We need a driverless cart for our warehouse customers: it drives in under a standing rack, lifts it, carries it to the picking station and sets it down. Today two people push those racks. We expect to build 200 a year. The racks exist already and won't change. Each is 1,350 mm long and stands on legs with 950 mm clear between them. Underneath run two flat steel runners, 60 mm wide, 730 mm apart centre to centre, 750 mm above the floor. A full rack weighs up to 600 kg, with its centre up to 100 mm off the middle and up to 400 mm above the runners.

The cart must fit inside the rack's length, get the feet at least 30 mm off the floor within 8 seconds, and hold the rack there if the power fails. It travels at 1 m/s. Aisle ends are tight, so it has to turn on the spot, inside a 1.7 m circle when empty. Floors are dry concrete with dips of up to 10 mm over half a metre. People walk in the same aisles, so it must stop short of a standing person from full speed. Keep the empty cart under 400 kg; service has to hoist it. It should run six hours on a charge and then charge itself at our docks: 48 V, 30 A, two sprung fingers 64 mm apart and 160 mm above the floor.

We're a normal machine builder: mills, lathes, saws, a router, laser cutting, press brakes, welding, powder coating and a small print room. Suppliers nearby do castings, forgings, extrusions, moulded plastics and rubber, plating, heat treatment and circuit boards.

## Design

**What the racks fix**

The runners at 750 mm and the 30 mm lift set the heights. I put the lowered load face at 725 mm and the stroke at 60 mm: 25 mm closes the gap, and 35 mm lifts the feet. The rack weighs 5.9 kN. I started from an empty mass of 300 kg, but adding up the pieces gives about 340 kg, so I work with 9.2 kN laden.

An off-centre rack loads one corner most. With lift points at 520 x 650 mm, the worst 100 mm offset raises one corner's share by half: 5.9 / 4 x 1.5, plus 0.2 kN of deck, is 2.4 kN.

**Turning inside 1.7 m**

One steered drive wheel with a fixed axle 400 mm behind the middle is simple, but the cart then turns about that axle. Its front corner sweeps 2 x √(1,050² + 386²) = 2.24 m. Two driven wheels on the cross axis turn it about its middle, and the sweep is 2 x √(650² + 386²) = 1.51 m. Four twin-wheel casters carry the rest.

**Keeping grip over dips**

Six wheels on a rigid chassis would leave a drive wheel hanging in a dip. Springs behind the drive wheels would press equally hard laden or empty: the 3.1 kN wanted under load is nearly the whole empty cart. So each drive wheel shares a rocker with a front caster, pivoted midway between them, and takes half of the rocker's load, laden or empty: about a third of the weight for the pair. The rear casters share a cross beam. The body thus stands on three pivots. Three degrees of swing over 420 mm follows a 22 mm step between wheel and caster.

A tall rack must not drop sideways on a free beam. The beam therefore rests on two polyurethane buffers, 100 mm from its pivot. One of them gives 1.1 kN/mm x (100 mm)², about 190 N m a degree, against 9.2 kN x 0.8 m, about 130 N m a degree, with which the body leans.

The rockers are 20 mm S355. An offset rack puts about 2.0 kN on one wheel, and 2.0 kN x 150 mm on the 20 x 52 mm section beside the pivot gives about 33 MPa. The wheel stands 48 mm outside the rocker's plane, so the rocker swings on its 25 mm pin in two bushes. With the caster swivelled outward, the worse one sees 7.2 kN / (25 x 20 mm) = 14 MPa.

Starting at 0.3 m/s² takes 280 N, and rolling about 180 N: 23 N m per wheel. A 750 W servo on a 30:1 right-angle reducer gives 2.4 x 30 x 0.9 = 64.8 N m. The reducer is rated for 80 N m and 4 kN radial. The motor's peak would put 128 N m on it, so the drives are limited to the rated 18 A. In braking, where the reducer's losses add to the torque, that makes 2.4 x 30 / 0.9 = 80 N m.

**Lifting level, and staying up**

A scissor would fit. With 650 mm arms folded to 300 mm, its screw needs 6.6 kN / tan 27.5° = 12.7 kN. But its arms fill the space where the electronics can lie, and an offset rack twists them. Four screw jacks stand at the corners instead, and their Tr24 x 5 screws lock themselves.

Four motors could drift apart, so one 400 W servo turns all four through a 4:1 bevel box, two mitre boxes and shafts. The force is 1.27 x 4 x 6 N m x 2π / 5 mm x 0.25 = 9.6 kN, about 9 kN after the mitre boxes, against 6.6 kN for rack and deck. Speed is 10 mm/s. Each jack is rated for 10 kN.

Each screw has two 20 mm guide shafts, joined to it by one plate. The lift frame sits on the four plates through spherical washers, so a bending frame can't cock them. Hard stops lie 3 mm beyond each end of the stroke.

**The way down for 600 kg**

The rack rests on six rubber-faced tabs on two 40 mm square aluminium rails, bolted to a welded frame of 40 x 3 mm steel tube. If only the end tabs touch, one takes 1.9 kN, 158 mm beyond the frame: 28 MPa in the rail. The runner's middle lies 105 mm outside the jack's stud, so the cross tube carries 2.4 kN x 105 mm where the stud passes through it, about 100 MPa. Below the jacks come 15 mm aluminium beds, steel stands and a chassis of 5 and 6 mm plate. The deck is only a lid, with two bearers under it for a load that misses the rails. Two arms in front carry a cross bar and a roller each.

**People in the aisle**

Two 270-degree scanners sit at opposite corners, in a 48 mm gap round the body. From 1 m/s at 0.6 m/s² the cart needs 0.15 m of response, 0.92 m of ramp with a tenth in hand, 0.15 m for the rack's overhang and 0.1 m of scanner tolerance: 1.32 m. The field is 1.4 m. Both bumpers are safety edges. A rear bar carries two sensors that look past the upper module's sides; its whole underside is a safety edge too, because it comes down toward the body.

**Power and cables**

A 48 V, 40 Ah battery holds 1.92 kWh, or 320 W over six hours. It slides in from the front. Two nickel-plated brass pads meet the dock's fingers and stay dead until a live dock is sensed.

Cables rise through two trimmed windows in the electrical plate. Level bows give slack at the rockers, and two loops on a mast follow the deck. The I/O board is ours; the drives, computer and safety controller are bought.

**Making 200 a year**

That volume pays for no press tools. Covers, hoods and walls are laser cut and bent, with the inside radius equal to the thickness. Bars and tubes are sawn. Chassis and lift frame get their threads and locating holes after welding, except for the threads of deck posts and weld nuts, so distortion doesn't move them. Machining goes mainly to what sets alignment: pivot seats, pins and bores, jack plates, stands and the bores in the beds. Base plate, deck, waist floor and rail plates get their edges broken on the router.

**Building and servicing it**

The welded chassis takes rockers and beam from above, then the top plate, electronics and waist band. Each lift bed is built on the bench and bolted to its stands. The frame goes over four coned studs, and the deck closes it. Battery, panels and covers come last. Wheels come off sideways; the reducer is drawn inward and drops out below. Fuses and contactors stand just behind the side covers, and so do four M12 nuts for lifting eyes.

**Check against the brief**

- Fits the rack: met. 850 mm wide in 950, about 1,210 mm long in 1,350, 725 mm high under 750.
- Feet 30 mm up within 8 s: met on a level floor, 35 mm in 6 s. Missed with the rear casters in a 10 mm dip: the rear feet rise 35 - 10 x 885 / 610 = 20 mm, so the stroke must grow by 10 mm.
- 600 kg, offset and tall: met by calculation for lift, rails (28 MPa of 240), frame (100 of 235) and rockers (33 of 345). Fatigue at the frame's stud holes and the strength of beam, beds and chassis have yet to be worked out; a proof load is still to be run. I estimate that a wheel first unloads at 1.7 m/s² in a forward stop, against 1.2 on the brakes alone; to be tested.
- Holds without power: met, by the screws, whose slope of 5 / (π x 21.5) = 0.07 is below their friction of about 0.1, and the motor's brake.
- 1 m/s: met, 95 rpm on 200 mm wheels.
- Turning circle: met, 1.51 m.
- 10 mm dips: met, 22 mm.
- Stops for a standing person: missed in turns. Straight ahead it is to be tested laden; 1.32 m needed, 1.4 m watched. The rack's legs hide nobody in the lane ahead: even with the rack 50 mm aside, the nearest leg stands 90 mm outside the scanner and 197 mm ahead of it, so at 1.4 m the view reaches 335 + 1,452 x 90 / 197 = about 1,000 mm from the middle. In a turn they can hide a person beside the rack, until every corner has a scanner.
- Under 400 kg: about 340 kg, to be weighed.
- Hoisting: not shown. The M12 eyes are pulled sideways, with 170 kg each if only two carry; eyes, weld nuts and 5 mm walls must be worked out for that.
- Six hours: to be tested; it holds only if the mean draw, which must first be summed over a shift, stays below 320 W.
- Dock: met in position. The pads are 36 mm wide, 64 mm apart and 159 mm up. They lie 14 mm behind the bumper's face; I have to ask the buyer whether the fingers reach that far.

Weak spots, all still open:

- The scanners see nothing lower than their gap, 340 mm up; only the bumper meets that. Its 10 mm can't cover a stop of about 1 m, so the scanners must move below 200 mm, the height of the lying test body in ISO 3691-4; that takes a new gap in the covers and room beside the casters. The rack's legs also shade part of their view, so the two free corners need a scanner each. Where the four can stand is still to be worked out: the casters' wheels swing to 38 mm from the cut corners, a scanner is 66 mm wide, and a gap all round, like the present one, would run into the side walls and the drive wheels. The model below has only the two high scanners, and its release waits for the four low ones.
- The rails and the front arms reach about 110 mm ahead of the bumper, so a standing person is protected by the scanners alone. A safety edge must go ahead of their ends; the model has none there yet.
- The lowered rear bar leaves 35 mm above the waist band, safe for a finger but not for a hand, so it depends on its safety edge. That this stops the lift within its 6 mm of give must be proved before release.
- A third of the weight on the drive wheels limits braking on dusty floors. Before release the stop is measured there with an offset rack, and the 1.4 m field is lengthened as far as it takes to cover that stop at the full 1 m/s; the scanners' fields go up to 3 m.

design.py (build123d, millimetres) builds the pieces and their assembly, and ends with product, the parts list, where each made piece names the folder of its shop programs. Part 1 of 5:

FILE: design.py
"""Underride lifting AGV: two drive wheels on rockers, four casters, and a deck with two rails on four screw jacks. The front is toward -y."""

import math

from build123d import *


SIDES = (-1, 1)  # left, right
CLEAR = {3: 3.4, 4: 4.5, 5: 5.5, 6: 6.6, 8: 9, 10: 11, 12: 13.5}  # ISO 273 clearance holes
PITCH = {3: 0.5, 4: 0.7, 5: 0.8, 6: 1, 8: 1.25, 10: 1.5, 12: 1.75}
SINK = {5: 11.3, 6: 13.5, 8: 18}  # countersinks for ISO 10642
CLINCH_HOLE = {4: 5.4, 5: 6.4}
STANDOFF_HOLE = 4.2
DEPTH = {"seat": 17, "keeper": 13, "puller": 12, "guard": 10, "guide": 16, "deck": 12, "rail": 20, "tab": 16, "arm": 20, "contact": 13, "spacer": 12}  # blind threads
BUTTON_HOLE = 22.3  # IEC 60947-5-1
SENSOR_D, SENSOR_L, SHORT_SENSOR_L = 12, 45, 32  # M12 x 1 barrel
DEVICE_DEPTH, WASHER_T = 34, 1.6
RIVET_NUT_D, RIVET_NUT_HEAD, GROMMET_D = 7, 9, 10
PRESS, BOSS_PRESS, PLAY, LEAD_IN = 0.05, 0.08, 0.06, 0.5
EDGE_BREAK = 0.3  # on cut edges that a hand meets, where the piece is too large to tumble: routed on flat plates, else brushed at the bench
PIN_PLAY, GUIDE_PLAY = 0.04, 0.1  # in bores that are H7 once their bushes are pressed home
KEY_W, KEY_L, KEY_DEPTH, MOTOR_KEY_L = 5, 14, 3, 18  # DIN 6885 A
DOWEL_D, DOWEL_L = 8, 16
ON_FLOOR = (Align.CENTER, Align.CENTER, Align.MIN)
HANGING = (Align.CENTER, Align.CENTER, Align.MAX)

# Lower body
BODY_W, BODY_L, CORNER = 800, 1060, 50
HALF_W, HALF_L = BODY_W / 2, BODY_L / 2
COVER_T, COVER_Z, LEDGE_Z, RIM = 1.5, 50, 340, 18
COVER_H = LEDGE_Z - COVER_Z
COVER_LAP, LAP_DROP = 95, 10  # the end covers reach in under the side covers, with room to be lifted off their pegs
PEG_X, PEG_Y, PEG_COLLAR, TONGUE_W, TONGUE_HOLE = 240, 32, 16, 24, 10  # from the end face
COVER_SCREW_Y, COVER_SCREW_Z = 455, (90, 300)
PULL_Y, PULL_Z, PULL_W, PULL_H = -225, 192, 8, 126  # finger slot of the right cover; the left one is the same cover, turned round
STRIP_Z, STRIP_H, STRIP_T = 206, 16, 2
STRIP_GAP_FRONT, STRIP_GAP_SIDE = 85, 48
BUMPER_H, BUMPER_T, CARRIER_T = 75, 10, 2
BUMPER_SCREW_X, BUMPER_SCREW_Z = 194, 86
BUMPER_LEAD_X, BUMPER_LEAD_D = 104, 12  # the safety edge's moulded outlet; its M8 plug passes the same holes
PANEL_W, PANEL_H, PANEL_Z = 152, 66, 159  # the end covers' window
PANEL_T, PANEL_LAP, PANEL_FOOT, PANEL_Y = 3, 12, 34, COVER_T + 0.5 - HALF_L  # the panel stands on the base plate, behind that window
PANEL_SCREWS = [(side * PANEL_W / 2, 22) for side in SIDES]
KNOB_SCREW = (0, 2.5, 12)  # on the spindle's flat
ISOLATOR_X, SOCKET_X, START_X = -45, 3, 52
CHARGE_PANEL, CHARGE_SCREWS = (300, 80, 15), [(x * 138, z * 25) for x in SIDES for z in SIDES]  # on the chassis' rear wall
CONTACT_X, CONTACT_D, CONTACT_H = 32, 36, 8  # flat pads for a dock's sprung fingers; they lie 14 behind the safety edge's face
CONTACT_STUD, CONTACT_RELIEF, LUG_MOUTH = (12, 23), (10.5, 3.15), (0, 20, 3.6)  # M12 x 1

# Chassis
BASE_T, BASE_TOP = 6, 50
BASE_CLAMPS = [(x * 90, y * 330) for x in SIDES for y in SIDES]  # holes by which the base plate is held for chamfering
WALL_L, WALL_T, WALL_FLANGE, WALL_TOP = 360, 5, 40, 330
WALL_H = WALL_TOP - BASE_TOP
WALL_TAB_X, WALL_TAB_W, WALL_SCREW_X, WALL_SCREW_IN = 110, 40, 130, 29
WINDOW_SILL, WINDOW_HEAD, WALL_WINDOW_W, ARCH_H = 50, 240, 250, 165
SIDE_WALL_X, SIDE_WALL_L, WHEEL_ARCH = HALF_W - 2 * COVER_T, 940, 125
SIDE_WINDOWS, SIDE_SILL = ((160, 295), (340, 425)), 25
EYE_Y, EYE_Z = 318, 270  # M12 nuts for lifting eyes, behind the side covers
EYE_NUT, EYE_PILOT = (12, 19, 10), (14.8, 1.4)  # DIN 929 M12; its pilot's hole and height
SIDE_TABS, SIDE_SCREWS = ([side * y for side in SIDES for y in pair] for pair in ((175, 440), (160, 420)))
CROSS_WALL_X, CROSS_SILL, MOTOR_ARCH, WALL_RELIEF = SIDE_WALL_X - WALL_T, 30, (160, 365), 12
GUSSET_W, GUSSET_H, GUSSET_TIP = 92, 180, (15, 145)
RIB_H, RIB_OFFSET, RIB_TAPER = 35, 42, 30  # a rib runs from wall to wall on each side of a pivot seat, and outside each buffer of the beam
TUNNEL_X, BULKHEAD_Y, MID_WALL_Y, REAR_WALL_Y = 135, -140, 295, 505
LUG = (30, 20, 52)
TOP_T, TOP_INSET = 6, RIM + 4
TOP_Z = WALL_TOP + TOP_T
TOP_WINDOWS = [(0, 50, 524, 270), (0, -285, 220, 210)]  # x, y, width, length
CASTER_HOLE, CAMERA_HOLE, CAMERA_LENS = 186, 58, 39

# Running gear
WHEEL_D, WHEEL_W, WHEEL_X = 200, 60, 320
AXLE_Z = WHEEL_D / 2
HUB_PILOT, HUB_CIRCLE, HUB_WEB = 50, 80, 12
# Rated load: 600 kg, its centre within 100 of the deck's middle and no more than 400 above the rails.
# A rocker's pivot lies midway between wheel and caster, so a third of the weight is on the drive wheels: 3.1 of 9.2 kN.
# The stop at 0.6 m/s2 asks a friction of 0.18, and 0.29 of the lighter wheel with the load at its limit.
# A wheel first unloads at    load centred    at its limit    The vehicle does
# forward stop                2.5 m/s2        1.7             0.6 on the ramp, 1.2 on the brakes alone
# reverse stop                3.3             2.1             the same
# curve                       2.2             1.4             0.3
# At rest it takes the load 310 aside; from there the sprung beam leans the body on the outer rear caster, so it can't drop.
ARM_T, ROCKER_X, PIVOT_Y, PIVOT_Z, SWING = 20, 272, -210, 105, 3
CASTER_X, CASTER_Y, BEAM_Y, CASTER_H, CASTER_D, CASTER_TRAIL = 285, -420, 400, 140, 100, 30
CASTER_TREAD, CASTER_AXLE, CASTER_LEG = 27, 15, 12
CASTER_PLATE, CASTER_HOLES = (130, 105, 6), (105, 80)
PAD_T = 10
SEAT_L, SEAT_W, SEAT_H, SEAT_FLOOR, SEAT_SLOT, SEAT_BEVEL, SEAT_MOUTH = 100, 50, 80, 15, 56.4, 10, 2
SEAT_AXIS = PIVOT_Z - BASE_TOP
SEAT_SCREWS = [(x * 39, y * 14) for x in SIDES for y in SIDES]
SEAT_DOWEL_X = 15
PIN_D, PIN_OUT, SLOT_CORNER = 25, 14, 0.5  # it stands out of the seat at the keeper's end
KEEPER, KEEPER_Z, KEEPER_SCREW, KEEPER_PLAY = (48, 20, 5), 36, 16, 0.5  # an axle holder after DIN 15058, on the pin's unloaded side
PIN_FLAT = SEAT_AXIS - KEEPER_Z - (KEEPER[1] + KEEPER_PLAY) / 2  # the floor of its slot, from the pin's axis
BOSS_D, BOSS_L, BOSS_SHOULDER, BOSS_LOBE, RIB_ROOM = 45, 48, 52, 35, 12  # the underside passes the ribs so far below the pivot
BUSH_D, BUSH_L, BUSH_FLANGE = 32, 16, (38, 4)  # ISO 4379
BUFFER_D, BUFFER_H, TAIL_Y = 30, 20, 120  # a rocker's tail swings between two buffers
BEAM_BUFFER_X, BEAM_PRELOAD = 100, 0.5  # the beam rests on two of 1.1 kN/mm, which keep the laden body from leaning over
BEAM_STOP_X, BEAM_LAND, FOOT_LAP = 125, 12, 3  # the outer ribs end its swing; its lands reach so far past a rib, its feet past a buffer
STOP_BAR, STOP_BAR_Z, STOP_BAR_SCREWS = (128, 30, 20), 2 * PIVOT_Z - BASE_TOP, (45, 98)  # holds the upper one; its screws count from the buffer
GUSSET_Y = TAIL_Y + (STOP_BAR[1] + WALL_T) / 2
REDUCER_SIDE, REDUCER_DEPTH, REDUCER_PILOT, REDUCER_HOLES, REDUCER_DOWEL = 120, 105, 100, 92, 58
REDUCER_INPUT, REDUCER_NECK, DRIVE_RATIO = 55, 100, 30
FLANGE_FACE = 35  # the wheel's seat, from the reducer's mounting face
REDUCER_BEARING, REDUCER_BEARING_Z = (50, 80, 16), (-100, 0)  # 6010, one on each side of the crown wheel
DRIVE_MOTOR = dict(side=80, length=165, pilot=70, circle=90, shaft=19, reach=35, screw=6, key=(6, 3.5), bearing=(20, 37, 9))  # 750 W
LIFT_MOTOR = dict(side=60, length=150, pilot=50, circle=70, shaft=14, reach=30, screw=5, key=(5, 3), bearing=(15, 28, 7))  # 400 W
BRAKE_END, ENCODER_END, LEVER_END = 70, 32, 45  # from a motor's tail
LEVER, LEVER_PIN, LEVER_SWING = (16, 70, 5), 8, 45  # a wheel brake's hand release
LEVER_X = DRIVE_MOTOR["side"] / 2 - 1.5
VANE_R, VANE_L, VANE_T, YOKE_W, YOKE_T = 48, 14, 12, 20, 6  # the lever's vane, and the brake's yoke for the switch that watches it
VANE_X, YOKE_Z = LEVER_X + VANE_T / 2, BRAKE_END - DRIVE_MOTOR["length"]
ROCKER_TOP = 162
ROCKER_CLAMPS, BEAM_CLAMPS = ((-100, 44), (90, 15), (295, 0)), ((-110, 10), (110, 10))  # holes by which they are held for boring
GUARD_T, GUARD_L, GUARD_W, GUARD_RISE, GUARD_FLAP, GUARD_SCREW_Y = 1.5, 90, 68, 45, 66, 28

# Lift
STROKE, OVERRUN, JACK_X, JACK_Y = 60, 3, 260, 325  # the hard stops lie the overrun beyond each limit switch
STAND_X, STAND_W, STAND_TUBE, STAND_L, STAND_T, STAND_SKIN = 190, 80, 120, 150, 6, 1  # the skin is milled off foot and top
STAND_H, STAND_FLOOR = STAND_TUBE - 2 * STAND_SKIN, STAND_T - STAND_SKIN
STAND_FOOT_Y, STAND_TOP_Y = 25, 68
BED_W, BED_L, BED_T = 644, 198, 15
BED_Z = TOP_Z + STAND_H + BED_T
JACK_W, JACK_H, JACK_IN, JACK_OUT, JACK_TUBE = 90, 80, 55, 40, 36
JACK_SCREWS, HOUSING_BORE = [(x * 33, y) for x in SIDES for y in (-8, 28)], (14.5, 14)  # jacks and gearboxes are screwed down from above
WORM_Y, WORM_Z, WORM_END = -36, 40, 82
LINE_BEARING, THRUST_BEARING, WORM_SEAL = (17, 30, 7), (35, 52, 12), (17, 30, 4)  # 6903, 51107
SCREW_D, SCREW_LEAD, WORM_RATIO, BEVEL_RATIO = 24, 5, 6, 4  # Tr24 x 5
HEAD_D, HEAD_T, HEAD_PILOT, HEAD_SCREW_Y, HEAD_STUD = 54, 10, 16, 20, (10, 46)
BALL_R, BALL_D, BALL_BORE, BALL_SEAT_BORE, BALL_WIDE, BALL_PAIR = 15, 21, 10.5, 12, 30, 6.5  # spherical washers for M10, DIN 6319 C, D and G
STUD_HOLE, NUT_ACCESS = 14, 25
GEARBOX_SIDE, GEARBOX_NECK, GEARBOX_END, GEARBOX_HOLES, GEARBOX_PILOT = 80, 75, 77, 56, 6
MITRE_NECK, MITRE_END, MITRE_BEARING_Y = (40, 67), 104, (32, 57)
LINE_D, LINE_GAP, HUB_D, HUB_L, SPIDER_T, JAW_ROOT, HUB_SLIDE = 16, 16, 40, 17, 12, 10, 15  # jaw couplings of size 19; the shafts stop at the hubs' faces
GEARBOX_X = JACK_X - WORM_END - LINE_GAP - GEARBOX_END
COUPLING_X = (-2 * GEARBOX_X, 0, 2 * GEARBOX_X)
LINE_L, LINK_L = 2 * GEARBOX_END, 2 * (JACK_Y + WORM_Y - MITRE_END - LINE_GAP)
GUIDE_Y, GUIDE_D, GUIDE_BUSH_D, GUIDE_BUSH_L, GUIDE_FLANGE = 75, 20, 30, 14, (38, 38)
GUIDE_END = -BED_T - STROKE - OVERRUN  # from the bed's top
DISC_D, DISC_T, SLEEVE_D, SLEEVE_T, SLEEVE_SCREW = 40, 6, 32, 5.5, 15
SLEEVE_BORE = SLEEVE_D - 2 * SLEEVE_T
FLAG_D, FLAG_H, FLAG_Z, FLAG_STEM, FLAG_ROOT_R, SWITCH_GAP = 36, 14, 52, 26, 0.4, 1.5
FLAG_FOOT = FLAG_Z + FLAG_H / 2 - GUIDE_FLANGE[1] - OVERRUN  # from the middle of its collar down to its stop face
SWITCH_Z = (FLAG_Z, FLAG_Z + FLAG_H + STROKE)  # an edge of the flag passes the middle of a switch at each end of the stroke
HOOD_W, HOOD_H, HOOD_T, HOOD_FOOT, HOOD_SHIFT, HOOD_GAP = 60, 69, 1.5, 20, 4.5, 2
HOOD_SCREW_Y, HOOD_SCREW_IN = HOOD_SHIFT + HOOD_W / 2 + 11, 13
SHORT_HOOD_L = 2 * GEARBOX_X - GEARBOX_SIDE - 2 * HOOD_GAP
LONG_HOOD_L, LINK_HOOD_L = SHORT_HOOD_L + 2 * GEARBOX_X, 2 * (JACK_Y + WORM_Y - HOOD_GAP) - GEARBOX_SIDE
SWITCH_X, SWITCH_T, SWITCH_W, SWITCH_FOOT = 32, 3, 36, 30
SWITCH_SCREWS = [(20, y * 9) for y in SIDES]
JACK_PLATE_T, JACK_PLATE_W, JACK_PLATE_L, JACK_PLATE_SKIN = 11.5, 40, 2 * GUIDE_Y + 32, 0.5

# Upper module
SHROUD_W, SHROUD_L, DECK_Z = 740, 880, 712
SHROUD_T, SHROUD_Z, DECK_T = 1.5, 410, 4  # the shroud reaches down into the waist band
SHROUD_SEAM = 1  # between its halves, at two corners
SHROUD_NICK = 20  # shorter edges lie under the rails or inside the waist band, and stay as cut
SHROUD_X, SHROUD_Y = SHROUD_W / 2, SHROUD_L / 2
ARM_X, WINDOW_W, WINDOW_Z = 297, 50, (470, 684)
WINDOW_STEP = (8, 26)  # the window narrows beside the rail, which leaves a web between them
UPPER_STRIP_L, UPPER_STRIP_Z = 770, 532
DECK_W, DECK_WINDOW_X, DECK_WINDOW = 640, 205, (70, 90)
DECK_NOTCHES = [(0, 41, 120), (-290, 35, 40), (290, 35, 40)]  # y, depth, length
DECK_SCREW_X, DECK_POST_D, DECK_HOLE = (105, 190), 20, 7
BEARER, BEARER_T, BEARER_L, BEARER_X = 35, 2, 840, 150  # under the deck, from cross tube to cross tube
RAIL_SIDE, RAIL_FRONT, RAIL_REAR = 40, -650, 550
RAIL_R = 0.5  # the extruded bar's own corners
RAIL_GAP, RAIL_CLEAR = 1, 3  # beside the rail, and round it where it passes the shroud, which takes none of the load
RAIL_X = SHROUD_X - SHROUD_T - RAIL_GAP - RAIL_SIDE / 2
RAIL_IN, RAIL_W, RAIL_T = 324, 62, 5
TAB_W, TAB_L, TAB_T, TAB_Y, TAB_SCREW_Y = 82, 60, 6, (-590, -35, 520), 15
GRIP_T, GRIP_HOLE = 2, 10  # rubber on the tabs keeps the load from sliding
LOAD_Z = DECK_Z + RAIL_T + TAB_T + GRIP_T
ARM_W, ARM_Z, ARM_H, ARM_BEAM, ARM_UPRIGHT, ARM_CORNER, ARM_ROUND = 30, 582, 100, 43, 15, 3, 12
ARM_L = -RAIL_FRONT - SHROUD_Y + SHROUD_T
ARM_SCREW_Z = (593, 614)
ROLLER_D, ROLLER_Z = 28, 668
BAR_SIDE, BAR_T, BAR_Y, BAR_Z, BAR_CAP, BAR_SCREW_Y = 35, 2, -585, 604, 6, 9
ARM_HOLES = [(SHROUD_T - SHROUD_Y - BAR_Y + side * BAR_SCREW_Y, BAR_Z - ARM_Z) for side in SIDES]
REAR_BAR_L, REAR_BAR_H, REAR_BAR_D, REAR_BAR_Z, REAR_BAR_T, REAR_SENSOR_X = 844, 50, 40, 548, 3, 396
REAR_BRACKET, REAR_SCREW_Z, REAR_LEAD_D = (30, 20, REAR_BAR_H), 16, 14  # the sensors' M8 plugs pass these holes
REAR_CAP_T = 3
BAR_EDGE_L, BAR_EDGE_T, BAR_EDGE_LEAD_X = REAR_BAR_L + 2 * REAR_CAP_T, 10, 255  # the rear bar's whole underside is a safety edge

# Lift frame
TUBE, TUBE_T, TUBE_R = 40, 3, 4.5
TUBE_X = SHROUD_X - SHROUD_T - TUBE / 2
FRAME_TOP = DECK_Z - RAIL_SIDE
FRAME_Z = FRAME_TOP - TUBE
DECK_UNDER = FRAME_TOP + BEARER
JACK_PLATE_Z = FRAME_Z - BALL_PAIR - JACK_PLATE_T
GUIDE_L = JACK_PLATE_Z - BED_Z - GUIDE_END
SLEEVE_L = JACK_PLATE_Z - BED_Z - GUIDE_FLANGE[1] - OVERRUN
POST_T, POST_X, POST_Z, POST_SLOT_Z = 6, (258, 366), (450, 692), (485, 620)
POST_SLIT = 6  # below the rear bar the slot takes no M8 screw, so the bar can't be set nearer to the waist band
FRAME_Y = SHROUD_Y - SHROUD_T - POST_T
RAIL_SCREW_Y, ACCESS_D = (-390, -130, 130, 390), 18
SHROUD_SCREW_X, SHROUD_SCREW_Z, SHROUD_SCREW_Y = 346, (462, FRAME_Z + TUBE / 2), (-260, 0, 260)
TRAY_L, TRAY_W, TRAY_T, TRAY_SCREW_X, TRAY_SCREW_Y = 640, 120, 3, 310, 40
CLEAT, CLEAT_SCREW = (55, 100, 6), 10

# Waist band
WAIST_Z, WAIST_TOP, WAIST_T = 388, 478, 2
WAIST_H = WAIST_TOP - WAIST_Z
WAIST_OPENING = (SHROUD_W + 6, SHROUD_L + 10)
SPACERS = [(x * a, -b) for x in SIDES for a, b in ((385, 150), (385, 400), (240, 490))]  # of the front half
FLOOR_T, FLOOR_OPENING = 3, (600, 848)
SPACER_FLATS, SPACER_L = 10, WAIST_H - WAIST_T - FLOOR_T
NECK_X, NECK_Y, NECK_T, NECK_FOOT, NECK_FLANGE = 314, 426, 2, 24, 26
NECK_SCREW_X, NECK_SCREW_Y, NECK_SCREW_IN, NECK_SCREW_OUT = 220, 300, 15, 14
RECESS, RECESS_W, RECESS_FLARE = 76, 190, 290  # the screen lies at 45 degrees across the band's front edge
SCREEN, SCREEN_WINDOW = (165, 96, 6), (154, 84)
SCREEN_SCREWS = [(x * 88, y * 20) for x in SIDES for y in SIDES]
GAUGE_X, GAUGE_Z, GAUGE_FACE, GAUGE_BODY = -289, 432, (74, 52), (66, 44)
STOP_X, STOP_Z = 310, 436
REAR_DEVICE_X = (180, 110)  # brake release and charging socket
SCANNER_X, SCANNER_Y, SCANNER_SIDE, SCANNER_HEAD, SCANNER_HOLES = -335, -478, 66, 60, 52
SCANNER_PLUG_Y = (-2, 14)
LAMP_X, LAMP_Y, LAMP_L, LAMP_LEAD_Y = 363, -315, 280, 115
ANTENNA_AT, SOUNDER_AT = (0, 490), (60, 490)

# Electrics
BATTERY, BATTERY_Y = (250, 300, 190), -298
BATTERY_FRONT = BATTERY_Y - BATTERY[1] / 2
BATTERY_PORTS = {"charge plus": (25, -110), "charge minus": (50, -110), "charger": (75, -110), "gauge": (100, -110)}
MAIN_PLUG, MAIN_PLUG_AT, MAIN_POLE_X, MAIN_SOCKET = (47, 60, 22), (-65, -110, 14), 11, 15  # its tail on the battery's lid, and how far it goes in
RETAINER_W, RETAINER_T, RETAINER_LEG, RETAINER_FOOT_X, RETAINER_SCREW = 130, 3, 40, (-45, 0, 45), 26
PLATE_W, PLATE_L, PLATE_T, PLATE_GAP = 570, 430, 3, 8
PLATE_Z = TOP_Z + PLATE_GAP + PLATE_T
PLATE_SCREWS = [(x * 272, y * 202) for x in SIDES for y in SIDES]
DUCT_X, DUCT_Y, DUCT = 190, 120, (130, 100)
EAR, EAR_T, SOCKET_H, PLUG_H, PAD_GAP = 14, 3, 8, 7, 1
BOARD, BOARD_AT, BOARD_RISE = (180, 90, 1.6), (0, 0), 10
BOARD_SCREWS = [(x * 85, y * 40) for x in (-1, 0, 1) for y in SIDES]
BOARD_PORTS = {name: (x, y) for y, names in ((36, ("supply", "safety", "switch", "limit 3", "limit 4", "lamp 2", "sounder", "deck")),
    (-36, ("gauge", "controller", "can", "start", "limit 1", "limit 2", "lamp 1", "coil")))
               for name, x in zip(names, (-69, -51, -33, -15, 15, 33, 51, 69))}
MAST_AT, MAST_W, MAST_T, MAST_H, MAST_FOOT, MAST_TIES = (115, 36), 30, 3, 205, 44, (70, 130, 190)
MAST_HOLES = [(x, 0) for x in (18, 34)]
TRUNK_D, SENSOR_LEAD_D, EDGE_LEAD_D, EDGE_LOOP_Y = 6, 3, 4, 5  # the bar edge's loop is tied to the mast beside the trunk
DIN_L, DIN_Y = 200, 140
# Bought units: size, and where their sockets stand on top
SERVO = (130, 80, 36), {"dc": (-45, 22), "motor": (-10, 22), "encoder": (22, 22), "speed": (48, 22), "can in": (-45, -22), "can out": (0, -22), "sto": (45, -22)}
CONTROLLER = (150, 100, 45), {"supply": (-51, 32), "network": (55, 32), "screen": (0, -32), "service": (30, -32)}
SAFETY = (135, 100, 60), {name: (x, y) for y, names in ((-40, ("sto 1", "speed 1", "board", "speed 2", "sto 2")), (-20, ("brake 1", "supply", "brake 3", "sto 3", "brake 2")),
    (0, ("lever 1", "precharge", None, "edge 3", "lever 2")), (20, ("edge 2", "stop 1", "scanner 1", "coil", "edge 1")), (40, ("stop 2", "release", None, None, "scanner 2")))
                          for name, x in zip(names, (-52, -26, 0, 26, 52)) if name}
NETWORK = (50, 100, 60), {"supply": (-12, -36), "controller": (12, -36), "scanner 1": (-12, 0), "camera": (12, 0), "antenna": (-12, 36), "scanner 2": (12, 36)}
CONVERTER = (120, 70, 38), {"plus": (-45, -18), "minus": (-45, 18), "through": (-25, 18), "strap": (-5, 18), "0 V": (27, 18), "out": (45, 0)}
SAFETY_CONVERTER = (100, 46, 28), {"in": (-30, -8), "out": (30, 6)}
CONTACTOR = (46, 46, 62), {"in": (-14, -8), "out": (14, -8), "coil": (0, 14)}
RELAY = (40, 34, 36), {"in": (-10, 8), "out": (10, 8), "coil": (0, -8)}
RESISTOR = (46, 28, 16), {"in": (-14, 0), "out": (14, 0)}
CHOPPER = (120, 50, 40), {"dc": (-45, 0)}
FUSE = (46, 46, 45), {"in": (-14, -12), "precharge": (14, -12), "converter": (-14, 12), "out": (14, 12)}
BUS = (110, 60, 40), {"plus": (-40, -16), "minus": (-13, -16), "precharge": (13, -16), "converter": (40, -16),
    "servo 3": (-40, 16), "servo 2": (-13, 16), "servo 1": (13, 16), "chopper": (40, 16)}
CAMERA = (56, 56, 60), {"network": (0, 0)}
JUNCTION = (110, 56, 20), {"deck 1": (-44, 0), "bar 1": (-22, 0), "trunk": (0, 0), "bar 2": (22, 0), "deck 2": (44, 0), "edge loop": (0, -18), "edge": (44, -18)}


def at(origin, z_dir=(0, 0, 1), x_dir=None):
    return Location(Plane(origin, x_dir or ((0, 1, 0) if z_dir[0] else (1, 0, 0)), z_dir))


def grid(w, l):
    return [(x * w / 2, y * l / 2) for x in SIDES for y in SIDES]


def plan(place, x=0, y=0):
    """Where a point of a placed piece lies, seen from above."""
    spot = (place * Pos(x, y)).position
    return round(spot.X, 3), round(spot.Y, 3)


def hood_screws(length):
    return [(side * (length / 2 - HOOD_SCREW_IN), HOOD_SCREW_Y) for side in SIDES]


def ears(unit):
    return [(side * (unit[0][0] + EAR) / 2, 0) for side in SIDES]


UP, DOWN, FRONT, REAR = (0, 0, 1), (0, 0, -1), (0, -1, 0), (0, 1, 0)
OVER = Rot(180, 0, 0)
ENDS = [Rot(0, 0, 0), Rot(0, 0, 180)]  # what stands at the front or the right stands again, turned half round
WALLS = [*[Pos(side * TUNNEL_X, BULKHEAD_Y - WALL_L / 2, BASE_TOP) * Rot(0, 0, -side * 90) for side in SIDES],
         Pos(0, BULKHEAD_Y, BASE_TOP), Pos(0, REAR_WALL_Y, BASE_TOP) * Rot(0, 0, 180)]
SIDE_WALLS = [Pos(side * SIDE_WALL_X, 0, BASE_TOP) * Rot(0, 0, side * 90) for side in SIDES]
CROSS_WALL = Pos(0, MID_WALL_Y, BASE_TOP)
GUSSETS = [Pos(side * CROSS_WALL_X, GUSSET_Y, BASE_TOP) * Rot(0, 0, 90 + side * 90) for side in SIDES]
ROCKER_RIB_L, BEAM_RIB_L = CROSS_WALL_X - TUNNEL_X - WALL_T, REAR_WALL_Y - MID_WALL_Y - 2 * WALL_T
ROCKER_RIBS = [Pos(side * (CROSS_WALL_X - ROCKER_RIB_L / 2), PIVOT_Y + end * RIB_OFFSET, BASE_TOP) for side in SIDES for end in SIDES]
BEAM_RIBS = [Pos(side * x, (MID_WALL_Y + REAR_WALL_Y) / 2, BASE_TOP) * Rot(0, 0, 90) for x in (RIB_OFFSET, BEAM_STOP_X) for side in SIDES]
TAB_SLOTS = [*[wall * Pos(side * WALL_TAB_X, WALL_T / 2) for wall in (*WALLS, CROSS_WALL) for side in SIDES],
             *[wall * Pos(x, WALL_T / 2) for wall in SIDE_WALLS for x in SIDE_TABS], *[gusset * Pos(GUSSET_W / 2, 0) for gusset in GUSSETS], *ROCKER_RIBS, *BEAM_RIBS]
GUSSET_HOLES = [(CROSS_WALL_X - ROCKER_X - x, STOP_BAR_Z + STOP_BAR[2] / 2 - BASE_TOP) for x in STOP_BAR_SCREWS]
PIVOTS = [*[at((side * ROCKER_X, PIVOT_Y, PIVOT_Z), (1, 0, 0)) for side in SIDES], at((0, BEAM_Y, PIVOT_Z), FRONT)]
PINS = [PIVOTS[0] * Rot(0, 180, 0), *PIVOTS[1:]]  # the rockers' pins are drawn out through the side walls' windows
SEATS = [pin * at((0, -SEAT_AXIS, 0), (0, 1, 0), (0, 0, 1)) for pin in PINS]
BUFFERS = [*[(side * ROCKER_X, TAIL_Y) for side in SIDES], *[(side * BEAM_BUFFER_X, BEAM_Y) for side in SIDES]]
CASTERS = [Pos(side * CASTER_X, y, CASTER_H) for y in (CASTER_Y, BEAM_Y) for side in SIDES]
REDUCERS = [at((side * (ROCKER_X - ARM_T / 2), 0, AXLE_Z), (side, 0, 0)) for side in SIDES]
DRIVE_MOTORS = [at((side * (ROCKER_X - ARM_T / 2 - REDUCER_INPUT), REDUCER_NECK, AXLE_Z), FRONT) for side in SIDES]
GUARDS = [Pos(side * ROCKER_X, 0, ROCKER_TOP) * Rot(0, 0, 90 - side * 90) for side in SIDES]
BEDS = [end * Pos(0, JACK_Y, BED_Z) for end in ENDS[::-1]]  # front, rear; each looks outward along its y
STANDS = [bed * Pos(side * STAND_X, 0, TOP_Z - BED_Z) for bed in BEDS for side in SIDES]
JACKS = [bed * Pos(side * JACK_X, 0) for bed in BEDS for side in SIDES]
GEARBOX_AT = BEDS[0] * Pos(-GEARBOX_X, WORM_Y)  # one motor turns all four jacks: the front line directly, the rear one through two mitre boxes and the link
MITRES = [bed * Pos(-side * GEARBOX_X, WORM_Y) for bed, side in zip(BEDS, SIDES)]
LINK = Pos(-GEARBOX_X, 0, BED_Z) * Rot(0, 0, 90)
LIFT_MOTOR_AT = GEARBOX_AT * at((0, -GEARBOX_NECK, WORM_Z), REAR, (-1, 0, 0))
SWITCH_BRACKETS = [bed * Pos(JACK_X + SWITCH_X, -GUIDE_Y) for bed in BEDS]
NECK_ENDS = [end * Pos(0, -NECK_Y, TOP_Z) for end in ENDS]
NECK_SIDES = [end * Pos(NECK_X, 0, TOP_Z) * Rot(0, 0, 90) for end in ENDS]
NECK_FEET = [plan(neck, side * x, NECK_SCREW_IN) for necks, x in ((NECK_ENDS, NECK_SCREW_X), (NECK_SIDES, NECK_SCREW_Y)) for neck in necks for side in SIDES]
NECK_TOPS = [plan(neck, side * x, -NECK_SCREW_OUT) for necks, x in ((NECK_ENDS, NECK_SCREW_X), (NECK_SIDES, NECK_SCREW_Y)) for neck in necks for side in SIDES]
SCANNERS = [end * Pos(SCANNER_X, SCANNER_Y, WAIST_Z + FLOOR_T) for end in ENDS]
LAMPS = [end * Pos(LAMP_X, LAMP_Y, WAIST_Z) for end in ENDS]
SCREEN_PLANE = Plane((0, RECESS / 2, -RECESS / 2), (1, 0, 0), (0, -1, 1))  # from the middle of the band's front edge
SERVOS = [Pos(side * 195, y, PLATE_Z + PAD_GAP) for side, y in ((-1, -30), (1, -30), (1, -140))]  # left wheel, right wheel and lift
CONTROLLER_AT, CONVERTER_AT, CHOPPER_AT = Pos(0, -140, PLATE_Z), Pos(-185, -115, PLATE_Z), Pos(-185, -182, PLATE_Z)
SAFETY_AT, NETWORK_AT, SAFETY_CONVERTER_AT = Pos(-30, DIN_Y, PLATE_Z), Pos(68, DIN_Y, PLATE_Z), Pos(-DUCT_X, 39, PLATE_Z)
# What wears or blows stands in the four side bays, just behind the side covers.
BAY_X, BAY_Y = 322, 75  # in the front bays: between rocker and side wall, ahead of the pivot and behind it
FUSE_AT, BUS_AT = Pos(-BAY_X, PIVOT_Y + BAY_Y, BASE_TOP), Pos(335, 218, BASE_TOP) * Rot(0, 0, 90)
CONTACTORS = [Pos(BAY_X, PIVOT_Y + BAY_Y, BASE_TOP), Pos(-345, 225, BASE_TOP) * Rot(0, 0, 90)]  # main and charging
RELAY_AT, RESISTOR_AT = (Pos(side * BAY_X, PIVOT_Y - BAY_Y, BASE_TOP) for side in SIDES)
CAMERA_AT = Pos(0, 0, BASE_TOP - BASE_T - EAR_T)  # it goes in from below
BAY_SCREWS = [plan(place, *ear) for place, unit in ((FUSE_AT, FUSE), (BUS_AT, BUS), (RELAY_AT, RELAY), (RESISTOR_AT, RESISTOR), *((c, CONTACTOR) for c in CONTACTORS))
              for ear in ears(unit)]
PANEL_FEET = [(x, PANEL_Y + y) for x, y in PANEL_SCREWS]
PEGS = [plan(end, side * PEG_X, PEG_Y - HALF_L) for end in ENDS for side in SIDES]
RETAINER_SCREWS = [(x, BATTERY_FRONT - RETAINER_SCREW) for x in RETAINER_FOOT_X]
SERVO_SCREWS = [plan(servo, *ear) for servo in SERVOS for ear in ears(SERVO)]
BOX_SCREWS = [plan(place, *ear) for place, unit in ((CONTROLLER_AT, CONTROLLER), (CONVERTER_AT, CONVERTER), (CHOPPER_AT, CHOPPER), (SAFETY_CONVERTER_AT, SAFETY_CONVERTER))
              for ear in ears(unit)]
DIN_SCREWS = [(side * (DIN_L / 2 - 15), DIN_Y) for side in SIDES]
MAST_SCREWS = [(MAST_AT[0] + x, MAST_AT[1] + y) for x, y in MAST_HOLES]
BOARD_POSTS = [(BOARD_AT[0] + x, BOARD_AT[1] + y) for x, y in BOARD_SCREWS]
UNIT_SCREWS = SERVO_SCREWS + BOX_SCREWS + DIN_SCREWS + MAST_SCREWS
WALL_SCREWS = [*[plan(wall, side * WALL_SCREW_X, WALL_SCREW_IN) for wall in (*WALLS, CROSS_WALL) for side in SIDES],
               *[plan(wall, x, WALL_SCREW_IN) for wall in SIDE_WALLS for x in SIDE_SCREWS]]
STAND_SCREWS = [plan(stand, 0, side * STAND_FOOT_Y) for stand in STANDS for side in SIDES]
STAND_DOWELS = [plan(stand) for stand in STANDS]
SEAT_BOLTS = [plan(seat, *hole) for seat in SEATS for hole in SEAT_SCREWS]
SEAT_DOWELS = [plan(seat, side * SEAT_DOWEL_X) for seat in SEATS for side in SIDES]
SPACER_SPOTS = [plan(end, *spot) for end in ENDS for spot in SPACERS]
LAMP_SCREWS = [plan(lamp, 0, side * (LAMP_L / 2 - 8)) for lamp in LAMPS for side in SIDES]
BED_PILOTS = [(side * x, y) for side in SIDES for x, y in ((JACK_X, 0), (GEARBOX_X, WORM_Y))]
BED_BOLTS = [*[(side * JACK_X + x, y) for side in SIDES for x, y in JACK_SCREWS],
             *[(side * GEARBOX_X + x, WORM_Y + y) for side in SIDES for x, y in grid(GEARBOX_HOLES, GEARBOX_HOLES)]]
BED_GUIDES = [(side * JACK_X, end * GUIDE_Y) for side in SIDES for end in SIDES]
BED_THREADS = [*[(JACK_X + SWITCH_X + x, y - GUIDE_Y) for x, y in SWITCH_SCREWS], *[(middle + x, WORM_Y + y) for middle in COUPLING_X for x, y in hood_screws(SHORT_HOOD_L)],
               *[(side * (GEARBOX_X + HOOD_SCREW_Y), LINK_HOOD_L / 2 - HOOD_SCREW_IN - JACK_Y) for side in SIDES]]
DECK_SCREWS = [spot for x in DECK_SCREW_X for spot in grid(2 * x, 2 * JACK_Y)]
POST_SCREWS = [(SHROUD_SCREW_X, z) for z in SHROUD_SCREW_Z]


# ---------------------------------------------------------------- shapes that several pieces share

def outline(inset=0):
    """The body seen from above, with its cut corners."""
    with BuildSketch() as shape:
        Rectangle(BODY_W - 2 * inset, BODY_L - 2 * inset)
        chamfer(shape.vertices(), CORNER - inset * (2 - math.sqrt(2)))
    return shape.sketch


def nose(inset=0):
    """The four corners of the body's end, from left to right; y counts from the end face."""
    x, shift = HALF_W - inset, inset * math.tan(math.radians(22.5))
    return [(-x, CORNER + shift), (CORNER - HALF_W + shift, inset), (HALF_W - CORNER - shift, inset), (x, CORNER + shift)]


def strip(points, t, r):
    """Section of bent sheet: one face runs through the points, the metal lies to their left, and bends have the inside radius r."""
    spots = [Vector(p) for p in points]
    ways = [(b - a).normalized() for a, b in zip(spots, spots[1:])]
    lefts = [Vector(-way.Y, way.X) for way in ways]
    other = [p + (a + b) * (t / (1 + a.dot(b))) for p, a, b in zip(spots, lefts[:1] + lefts, lefts + lefts[-1:])]
    with BuildSketch() as section:
        Polygon(*spots, *other[::-1], align=None)
        for k in range(1, len(spots) - 1):
            outside, inside = (spots[k], other[k]) if ways[k - 1].cross(ways[k]).Z > 0 else (other[k], spots[k])
            fillet(section.vertices().sort_by_distance(outside)[0], r + t)
            fillet(section.vertices().sort_by_distance(inside)[0], r)
    return section.sketch


def flange(a, b, inward, t, depth, short=0, root=0, tip=0):
    """A square bend of inside radius t and its leg, on the sheet's edge from a to b. The sheet runs out along (b - a) x inward.
    The bend stops short of both ends; the leg is wider than the bend by root and tip at each end."""
    a, b = Vector(a), Vector(b)
    half, r = (b - a).length / 2 - short, 2 * t
    with BuildPart() as part:
        with BuildSketch(Plane.YZ):
            with Locations((0, r)):
                Circle(r)
                Circle(t, mode=Mode.SUBTRACT)
            Rectangle(r, r, align=Align.MIN, mode=Mode.INTERSECT)
        extrude(amount=half, both=True)
        with BuildSketch(Plane.XZ.offset(-r)):
            Polygon((-half - root, r), (half + root, r), (half + tip, depth), (-half - tip, depth), align=None)
        extrude(amount=t)
    return Plane((a + b) / 2, a - b, inward) * part.part


def box_tube(w, h, t, r):
    with BuildSketch() as section:
        RectangleRounded(w, h, r)
        RectangleRounded(w - 2 * t, h - 2 * t, r - t, mode=Mode.SUBTRACT)
    return section.sketch


def turned(*points):
    """A half section (radius, z), to be revolved about z."""
    with BuildSketch(Plane.XZ) as section:
        Polygon(*points, align=None)
    return section.sketch


def tapped(d, depth):
    """A blind thread, drilled three pitches deeper; it runs down from the origin."""
    with BuildPart() as hole:
        Cylinder(d / 2, depth, align=HANGING)
        Cylinder((d - PITCH[d]) / 2, depth + 3 * PITCH[d], align=HANGING)
    return hole.part


def rims(part, *diameters):
    return [e for e in part.edges().filter_by(GeomType.CIRCLE) if e.is_closed and any(abs(2 * e.radius - d) < 0.001 for d in diameters)]


def cut_edges(part, shortest):
    """The square edges along a sheet's outline and windows, without the short ones in its reliefs and corners."""
    beside = {}
    for face in part.faces():
        for edge in face.edges():
            if edge.length > shortest and not edge.is_closed:
                beside.setdefault(edge, []).append(face.normal_at(edge @ 0.5))
    return [edge for edge, normals in beside.items() if normals[0].dot(normals[-1]) < 0.5]


def belly(u, stop=BUFFER_H):
    """Height of a rocker's or the beam's underside at u from its pivot: at the end of the swing it lies flat on a stop of that height."""
    drop = PIVOT_Z - BASE_TOP - stop
    return abs(u) * math.tan(math.radians(SWING)) - drop / math.cos(math.radians(SWING))


# ---------------------------------------------------------------- chassis

def make_base_plate():
    window_x = (ROCKER_X - ARM_T / 2 - REDUCER_DEPTH - FLANGE_FACE - 15, HALF_W + 20)
    with BuildPart() as part:
        with BuildSketch() as shape:
            add(outline(COVER_T))
            Rectangle(2 * SIDE_WALL_X, BODY_L, mode=Mode.INTERSECT)
            with BuildSketch(mode=Mode.SUBTRACT) as bay:  # the wheel comes off to the side; the reducer is drawn inward, and drops out
                motor_x, motor_y = ROCKER_X - BUFFER_D / 2 - 5, REDUCER_NECK + DRIVE_MOTOR["length"] + 10
                Polygon((window_x[0], -AXLE_Z), (window_x[1], -AXLE_Z), (window_x[1], AXLE_Z), (motor_x, AXLE_Z), (motor_x, motor_y), (window_x[0], motor_y), align=None)
                fillet(bay.vertices(), 10)
                mirror(about=Plane.YZ)
            with Locations(*[plan(caster) for caster in CASTERS]):
                Circle(CASTER_HOLE / 2, mode=Mode.SUBTRACT)
            RectangleRounded(CAMERA_HOLE, CAMERA_HOLE, 2, mode=Mode.SUBTRACT)
            with Locations(*[Pos(0, 0, -BASE_TOP) * slot for slot in TAB_SLOTS]):
                Rectangle(WALL_TAB_W + 0.4, WALL_T + 0.4, mode=Mode.SUBTRACT)
            fillet([p for p in shape.vertices() if abs(p.X) > SIDE_WALL_X - 0.1], 1.5)
            for spots, d in ((SEAT_BOLTS, CLEAR[10]), (SEAT_DOWELS, DOWEL_D), (BUFFERS, 8), (RETAINER_SCREWS + PANEL_FEET, 5), (BAY_SCREWS + ears(CAMERA), 4),
                             (BASE_CLAMPS, CLEAR[6])):
                with Locations(*spots):
                    Circle(d / 2, mode=Mode.SUBTRACT)
        extrude(amount=BASE_T)
    return part.part


def flanged_wall(length, tabs, screws, openings):
    """Stands on its tabs, with the top flange toward +y. An opening is (from x, to x, sill, head); one without a sill is an arch."""
    with BuildPart() as part:
        extrude(Plane.YZ * strip([(WALL_FLANGE, WALL_H), (0, WALL_H), (0, 0)], WALL_T, WALL_T), amount=length / 2, both=True)
        with BuildSketch(Plane.XZ):
            for start, end, sill, head in openings:
                with Locations(((start + end) / 2, head)):
                    RectangleRounded(abs(end - start), head - (sill or -30), 25, align=(Align.CENTER, Align.MAX))
        extrude(amount=-WALL_T, mode=Mode.SUBTRACT)
        with Locations(*[(x, 0) for x in tabs]):
            Box(WALL_TAB_W, WALL_T, BASE_T - 1, align=(Align.CENTER, Align.MIN, Align.MAX))
        with Locations(*[(x, WALL_SCREW_IN, WALL_H) for x in screws]):
            Hole(5 / 2, WALL_T)
    return part.part


def make_chassis_wall():
    """The rear one carries the charge panel across its window."""
    with BuildPart() as part:
        add(flanged_wall(WALL_L, (-WALL_TAB_X, WALL_TAB_X), (-WALL_SCREW_X, WALL_SCREW_X), [(-WALL_WINDOW_W / 2, WALL_WINDOW_W / 2, WINDOW_SILL, WINDOW_HEAD)]))
        with Locations(*[at((x, 0, PANEL_Z - BASE_TOP + z), FRONT) for x, z in CHARGE_SCREWS]):
            Hole(5 / 2, WALL_T)
    return part.part


def make_side_wall(brushed=True):
    """Runs from end to end: its lintel carries the rear jacks' load over the wheel to the rocker's seat."""
    windows = [(side * start, side * end, SIDE_SILL, WINDOW_HEAD) for side in SIDES for start, end in SIDE_WINDOWS]
    with BuildPart() as part:
        add(flanged_wall(SIDE_WALL_L, SIDE_TABS, SIDE_SCREWS, [*windows, (-WHEEL_ARCH, WHEEL_ARCH, None, ARCH_H)]))
        with Locations(*[at((side * COVER_SCREW_Y, 0, z - BASE_TOP), FRONT) for side in SIDES for z in COVER_SCREW_Z]):
            Hole(5 / 2, WALL_T)
        with Locations(*[at((side * EYE_Y, 0, EYE_Z - BASE_TOP), FRONT) for side in SIDES]):
            Hole(EYE_PILOT[0] / 2, WALL_T)
        if brushed:
            chamfer(cut_edges(part, 1.5 * WALL_T), EDGE_BREAK)
    return part.part


def make_cross_wall():
    """Stands under the rear jacks, from side wall to side wall. The drive motors are drawn back through its arches."""
    arches = [(side * MOTOR_ARCH[0], side * MOTOR_ARCH[1], None, ARCH_H) for side in SIDES]
    window = (-WALL_WINDOW_W / 2, WALL_WINDOW_W / 2, CROSS_SILL, WINDOW_HEAD)
    with BuildPart() as part:
        add(flanged_wall(2 * CROSS_WALL_X, (-WALL_TAB_X, WALL_TAB_X), (-WALL_SCREW_X, WALL_SCREW_X), [window, *arches]))
        with Locations(*[(side * CROSS_WALL_X, 0, WALL_H) for side in SIDES]):  # room for the side walls' flanges
            Box(2 * WALL_FLANGE, 3 * WALL_FLANGE, 2 * WALL_RELIEF, mode=Mode.SUBTRACT)
    return part.part


def make_gusset():
    """Carries a rocker's stop bar, and leads its load into the side wall, which lies at x = 0."""
    with BuildPart() as part:
        with BuildSketch(Plane.XZ):
            Polygon((0, 0), (GUSSET_W, 0), (GUSSET_W, GUSSET_TIP[1]), (GUSSET_TIP[0], GUSSET_H), (0, GUSSET_H), align=None)
            with Locations((GUSSET_W / 2, 0)):
                Rectangle(WALL_TAB_W, BASE_T - 1, align=(Align.CENTER, Align.MAX))
            with Locations(*GUSSET_HOLES):
                Circle(CLEAR[8] / 2, mode=Mode.SUBTRACT)
        extrude(amount=WALL_T / 2, both=True)
    return part.part


def rib(length):
    """Takes a pivot seat's load off the base plate, and into the walls at its ends."""
    half = [(length / 2, 0), (length / 2, SIDE_SILL), (length / 2 - RIB_TAPER, RIB_H)]
    with BuildPart() as part:
        with BuildSketch(Plane.XZ):
            Polygon(*half, *[(-x, z) for x, z in half[::-1]], align=None)
            Rectangle(WALL_TAB_W, BASE_T - 1, align=(Align.CENTER, Align.MAX))
        extrude(amount=WALL_T / 2, both=True)
    return part.part


def make_rocker_rib():
    return rib(ROCKER_RIB_L)


def make_beam_rib():
    return rib(BEAM_RIB_L)


def make_stop_bar():
    """Reaches over a rocker's tail; the buffer hangs under its origin."""
    length, w, h = STOP_BAR
    with BuildPart() as part:
        with Locations((-w / 2, 0)):
            Box(length, w, h, align=(Align.MIN, Align.CENTER, Align.MIN))
        with Locations(Pos(), *[at((x, 0, h / 2), FRONT) for x in STOP_BAR_SCREWS]):
            Hole(8 / 2)
    return part.part


def make_bumper_lug():
    with BuildPart() as part:
        Box(*LUG, align=ON_FLOOR)
        with Locations(at((0, 0, BUMPER_SCREW_Z - BASE_TOP), FRONT)):
            Hole(8 / 2)
    return part.part

def make_top_plate():
    with BuildPart() as part:
        with BuildSketch():
            add(outline(TOP_INSET))
            for x, y, w, l in TOP_WINDOWS:
                with Locations((x, y)):
                    RectangleRounded(w, l, 20, mode=Mode.SUBTRACT)
            for spots, d in ((STAND_SCREWS, 6), (STAND_DOWELS, DOWEL_D), (NECK_FEET + PLATE_SCREWS + PEGS, 5)):
                with Locations(*spots):
                    Circle(d / 2, mode=Mode.SUBTRACT)
        extrude(amount=TOP_T)
        with Locations(*[(x, y, TOP_T) for x, y in WALL_SCREWS]):
            CounterSinkHole(CLEAR[5] / 2, SINK[5] / 2, counter_sink_angle=90)
    return part.part


def make_battery_retainer():
    with BuildPart() as part:
        extrude(Plane.YZ * strip([(-RETAINER_LEG, 0), (0, 0), (0, RETAINER_LEG)], RETAINER_T, RETAINER_T), amount=RETAINER_W / 2, both=True)
        with Locations(*[(x, -RETAINER_SCREW) for x in RETAINER_FOOT_X]):
            Hole(CLEAR[5] / 2)
        with Locations(*[at((x, 0, RETAINER_SCREW), FRONT) for x in RETAINER_FOOT_X[::2]]):
            Hole(CLEAR[6] / 2)
    return part.part


# ---------------------------------------------------------------- rockers and caster beam

def make_pivot_seat():
    with BuildPart() as part:
        Box(SEAT_L, SEAT_W, SEAT_H, align=ON_FLOOR)
        chamfer(part.edges().filter_by(Axis.X).group_by(Axis.Z)[-1], SEAT_BEVEL)
        with Locations(at((0, 0, SEAT_AXIS), (1, 0, 0))):
            Hole(PIN_D / 2)
        chamfer([e for e in rims(part, PIN_D) if e.center().X > 0], 2 * LEAD_IN)
        with Locations((0, 0, SEAT_FLOOR)):
            Box(SEAT_SLOT, SEAT_W, SEAT_H, align=ON_FLOOR, mode=Mode.SUBTRACT)
        with BuildSketch(Plane.XZ):  # lead-in at the fork's mouth
            with Locations((0, SEAT_H)):
                Trapezoid(SEAT_SLOT + 2 * SEAT_MOUTH, SEAT_MOUTH, 45, rotation=180, align=(Align.CENTER, Align.MIN))
        extrude(amount=SEAT_W, both=True, mode=Mode.SUBTRACT)
        with Locations(*[Pos(x, y) * OVER for x, y in SEAT_SCREWS]):
            add(tapped(10, DEPTH["seat"]), mode=Mode.SUBTRACT)
        with GridLocations(2 * SEAT_DOWEL_X, 0, 2, 1):
            Hole(DOWEL_D / 2)
        with Locations(*[at((SEAT_L / 2, side * KEEPER_SCREW, KEEPER_Z), (1, 0, 0)) for side in SIDES]):
            add(tapped(6, DEPTH["keeper"]), mode=Mode.SUBTRACT)
    return part.part


def make_pivot_pin():
    """Bears in both cheeks of its seat. The keeper lies in its slot, and a screw in its end draws it out."""
    with BuildPart() as part:
        with Locations((0, 0, -SEAT_L / 2)):
            Cylinder((PIN_D - PIN_PLAY) / 2, SEAT_L + PIN_OUT, align=ON_FLOOR)
        chamfer(part.edges().filter_by(GeomType.CIRCLE), 1)
        with BuildSketch(Plane.YZ):
            with Locations((-PIN_FLAT, (SEAT_L + KEEPER[2]) / 2)):
                RectangleRounded(PIN_D, KEEPER[2] + KEEPER_PLAY, SLOT_CORNER, align=(Align.MAX, Align.CENTER))
        extrude(amount=PIN_D / 2, both=True, mode=Mode.SUBTRACT)
        with Locations((0, 0, SEAT_L / 2 + PIN_OUT)):
            add(tapped(8, DEPTH["puller"]), mode=Mode.SUBTRACT)
    return part.part


def make_keeper_plate():
    with BuildPart() as part:
        with BuildSketch():
            RectangleRounded(*KEEPER[:2], 3)
            with GridLocations(2 * KEEPER_SCREW, 0, 2, 1):
                Circle(CLEAR[6] / 2, mode=Mode.SUBTRACT)
        extrude(amount=KEEPER[2])
    return part.part


def make_pivot_boss():
    seat, end = (BOSS_D + BOSS_PRESS) / 2, BOSS_L / 2
    with BuildPart() as part:
        revolve(turned((BUSH_D / 2, -end), (seat - 1, -end), (seat, 2 - end), (seat, ARM_T / 2), (BOSS_SHOULDER / 2, ARM_T / 2), (BOSS_SHOULDER / 2, end),
            (BUSH_D / 2, end)), Axis.Z)
        chamfer(rims(part, BUSH_D), LEAD_IN)
    return part.part


def flanged_bush(bore, d, length, collar):
    """A bought, self-lubricating bush. It is pressed in down to its flange, which stands on z = 0."""
    seat = (d + PRESS) / 2
    with BuildPart() as part:
        revolve(turned((bore / 2, -length), (seat - LEAD_IN, -length), (seat, 1 - length), (seat, 0), (collar[0] / 2, 0), (collar[0] / 2, collar[1]),
            (bore / 2, collar[1])), Axis.Z)
        chamfer(rims(part, bore), LEAD_IN)  # its graphite plugs are left out
    return part.part


def make_pivot_bush():
    return flanged_bush(PIN_D, BUSH_D, BUSH_L, BUSH_FLANGE)


def make_rocker(brushed=True):
    """x runs from the pivot toward the drive wheel, y is up."""
    u, v, pad = -PIVOT_Y, AXLE_Z - PIVOT_Z, CASTER_H + PAD_T - PIVOT_Z
    caster, top, root, tail = CASTER_Y - PIVOT_Y, ROCKER_TOP - PIVOT_Z, u + 80, TAIL_Y - PIVOT_Y + BUFFER_D / 2 + 5
    with BuildPart() as part:
        with BuildSketch() as shape:
            Polygon((caster - 45, pad), (caster + 55, pad), (-BOSS_D / 2, -BOSS_D / 2), (0, -RIB_ROOM), (u - 80, -RIB_ROOM), (u - 58, v - 62), (u + 58, v - 62),
                    (root, belly(root)), (tail, belly(tail)), (tail, -belly(tail)), (root, -belly(root)), (u + 58, top), (u - 70, top), (u - 110, 40), (60, 40),
                    (caster + 55, pad + 38), (caster - 45, pad + 20), align=None)
            fillet([p for p in shape.vertices() if p.X > BOSS_LOBE or p.Y > pad + 1], 10)
            Circle(BOSS_LOBE)
            fillet([p for p in shape.vertices() if 0 < p.X < BOSS_LOBE and abs(p.Y + RIB_ROOM) < 0.1], 10)
            Circle(BOSS_D / 2, mode=Mode.SUBTRACT)
            with Locations(*ROCKER_CLAMPS):
                Circle(CLEAR[8] / 2, mode=Mode.SUBTRACT)
            with Locations((u, v)):
                Circle(REDUCER_PILOT / 2, mode=Mode.SUBTRACT)
                with GridLocations(REDUCER_HOLES, REDUCER_HOLES, 2, 2):
                    Circle(CLEAR[10] / 2, mode=Mode.SUBTRACT)
                with Locations((-REDUCER_DOWEL, 0)):
                    Circle(6 / 2, mode=Mode.SUBTRACT)
        extrude(amount=ARM_T)
        chamfer(rims(part, BOSS_D, REDUCER_PILOT), LEAD_IN)
        with Locations(*[at((u + side * GUARD_SCREW_Y, top, ARM_T / 2), REAR) for side in SIDES]):
            add(tapped(5, DEPTH["guard"]), mode=Mode.SUBTRACT)
        if brushed:
            chamfer([edge for face in part.faces().filter_by(Axis.Z) for edge in face.outer_wire().edges()], EDGE_BREAK)
    return part.part


def make_caster_beam():
    """Its feet press on the two buffers, which spring it against the body; the lands beside them meet the outer ribs at the end of its swing."""
    foot, waist = BASE_TOP + BUFFER_H - BEAM_PRELOAD - PIVOT_Z, RIB_OFFSET + 12
    pad, heel, toe = CASTER_H + PAD_T - PIVOT_Z, BEAM_BUFFER_X - BUFFER_D / 2 - FOOT_LAP, BEAM_BUFFER_X + BUFFER_D / 2 + FOOT_LAP
    with BuildPart() as part:
        with BuildSketch() as shape:
            half = [(BOSS_D / 2, -RIB_ROOM), (waist, -RIB_ROOM), (heel, foot), (toe, foot), *[(u, belly(u, RIB_H)) for u in (toe, BEAM_STOP_X + BEAM_LAND)],
                    (CASTER_X - 72, pad), (CASTER_X + 55, pad), (CASTER_X + 55, pad + 20), (CASTER_X - 90, pad + 32), (60, 52)]
            Polygon(*half, *[(-x, y) for x, y in half[::-1]], align=None)
            Circle(BOSS_LOBE)
            fillet([p for p in shape.vertices() if abs(p.Y - pad) > 1 and abs(abs(p.X) - toe) > 1], 10)
            fillet([p for p in shape.vertices() if abs(abs(p.X) - toe) < 1], FOOT_LAP)
            Circle(BOSS_D / 2, mode=Mode.SUBTRACT)
            with Locations(*BEAM_CLAMPS):
                Circle(CLEAR[8] / 2, mode=Mode.SUBTRACT)
        extrude(amount=ARM_T)
        chamfer([e for e in rims(part, BOSS_D) if e.center().Z > 1], LEAD_IN)
    return part.part


def make_caster_pad():
    with BuildPart() as part:
        with BuildSketch():
            RectangleRounded(*CASTER_PLATE[:2], 8)
            with GridLocations(*CASTER_HOLES, 2, 2):
                Circle(10 / 2, mode=Mode.SUBTRACT)
        extrude(amount=PAD_T)
    return part.part


def make_wheel_guard():
    """Screwed to the rocker's top edge; its roof reaches over the wheel along x."""
    web, slope = ARM_T / 2 + 5, GUARD_FLAP * math.cos(math.radians(45))
    with BuildPart() as part:
        extrude(Plane.XZ * strip([(-ARM_T / 2, 0), (web, 0), (web, GUARD_RISE - GUARD_T), (web + 6, GUARD_RISE - GUARD_T)], GUARD_T, GUARD_T), amount=GUARD_L / 2 - 4,
            both=True)
        roof = strip([(GUARD_L / 2 + slope, GUARD_RISE - slope), (GUARD_L / 2, GUARD_RISE), (-GUARD_L / 2, GUARD_RISE), (-GUARD_L / 2 - slope, GUARD_RISE - slope)],
            GUARD_T, GUARD_T)
        extrude(Plane.YZ.offset(web + 4) * roof, amount=GUARD_W - 4)
        with GridLocations(0, 2 * GUARD_SCREW_Y, 1, 2):
            Hole(CLEAR[5] / 2, 2 * GUARD_T)
    return part.part


# ---------------------------------------------------------------- lift

def make_jack_stand():
    with BuildPart() as part:
        extrude(Plane.XZ * Pos(0, STAND_H / 2) * box_tube(STAND_W, STAND_TUBE, STAND_T, 2 * STAND_T), amount=STAND_L / 2, both=True)
        Box(STAND_TUBE, STAND_L, STAND_H, align=ON_FLOOR, mode=Mode.INTERSECT)
        Hole(DOWEL_D / 2)
        with GridLocations(0, 2 * STAND_FOOT_Y, 1, 2):
            Hole(CLEAR[6] / 2, STAND_T)
        with Locations((0, 0, STAND_H)):
            with GridLocations(0, 2 * STAND_FOOT_Y, 1, 2):
                Hole(ACCESS_D / 2, STAND_T)
            with GridLocations(0, 2 * STAND_TOP_Y, 1, 2):
                Hole(6 / 2, STAND_T)
    return part.part


def make_lift_bed():
    """Carries two jacks, their guides and up to two gearboxes on its top face, z = 0."""
    with BuildPart() as part:
        with BuildSketch() as shape:
            Rectangle(BED_W, BED_L)
            with Locations((0, BED_L / 2)):
                Trapezoid(2 * STAND_X - STAND_W, BED_L / 2 - 20, 60, rotation=180, align=(Align.CENTER, Align.MIN), mode=Mode.SUBTRACT)
            fillet(shape.vertices(), 10)
            with GridLocations(2 * STAND_X, 0, 2, 1):
                Circle(DOWEL_D / 2, mode=Mode.SUBTRACT)
            with GridLocations(2 * STAND_X, 2 * STAND_TOP_Y, 2, 2):
                Circle(CLEAR[6] / 2, mode=Mode.SUBTRACT)
            for spots, d in ((BED_PILOTS, JACK_TUBE), (BED_GUIDES, GUIDE_BUSH_D), (BED_BOLTS, 8), (BED_THREADS, 5)):
                with Locations(*spots):
                    Circle(d / 2, mode=Mode.SUBTRACT)
        extrude(amount=-BED_T)
        chamfer([e for e in rims(part, GUIDE_BUSH_D, JACK_TUBE) if e.center().Z > -1], LEAD_IN)
    return part.part


def make_guide_bush():
    return flanged_bush(GUIDE_D, GUIDE_BUSH_D, GUIDE_BUSH_L, GUIDE_FLANGE)


def make_guide_shaft():
    with BuildPart() as part:
        Cylinder((GUIDE_D - GUIDE_PLAY) / 2, GUIDE_L, align=HANGING)
        chamfer(part.edges().filter_by(GeomType.CIRCLE), 1)
        with Locations(Pos(), Pos(0, 0, -GUIDE_L) * OVER):
            add(tapped(8, DEPTH["guide"]), mode=Mode.SUBTRACT)
    return part.part
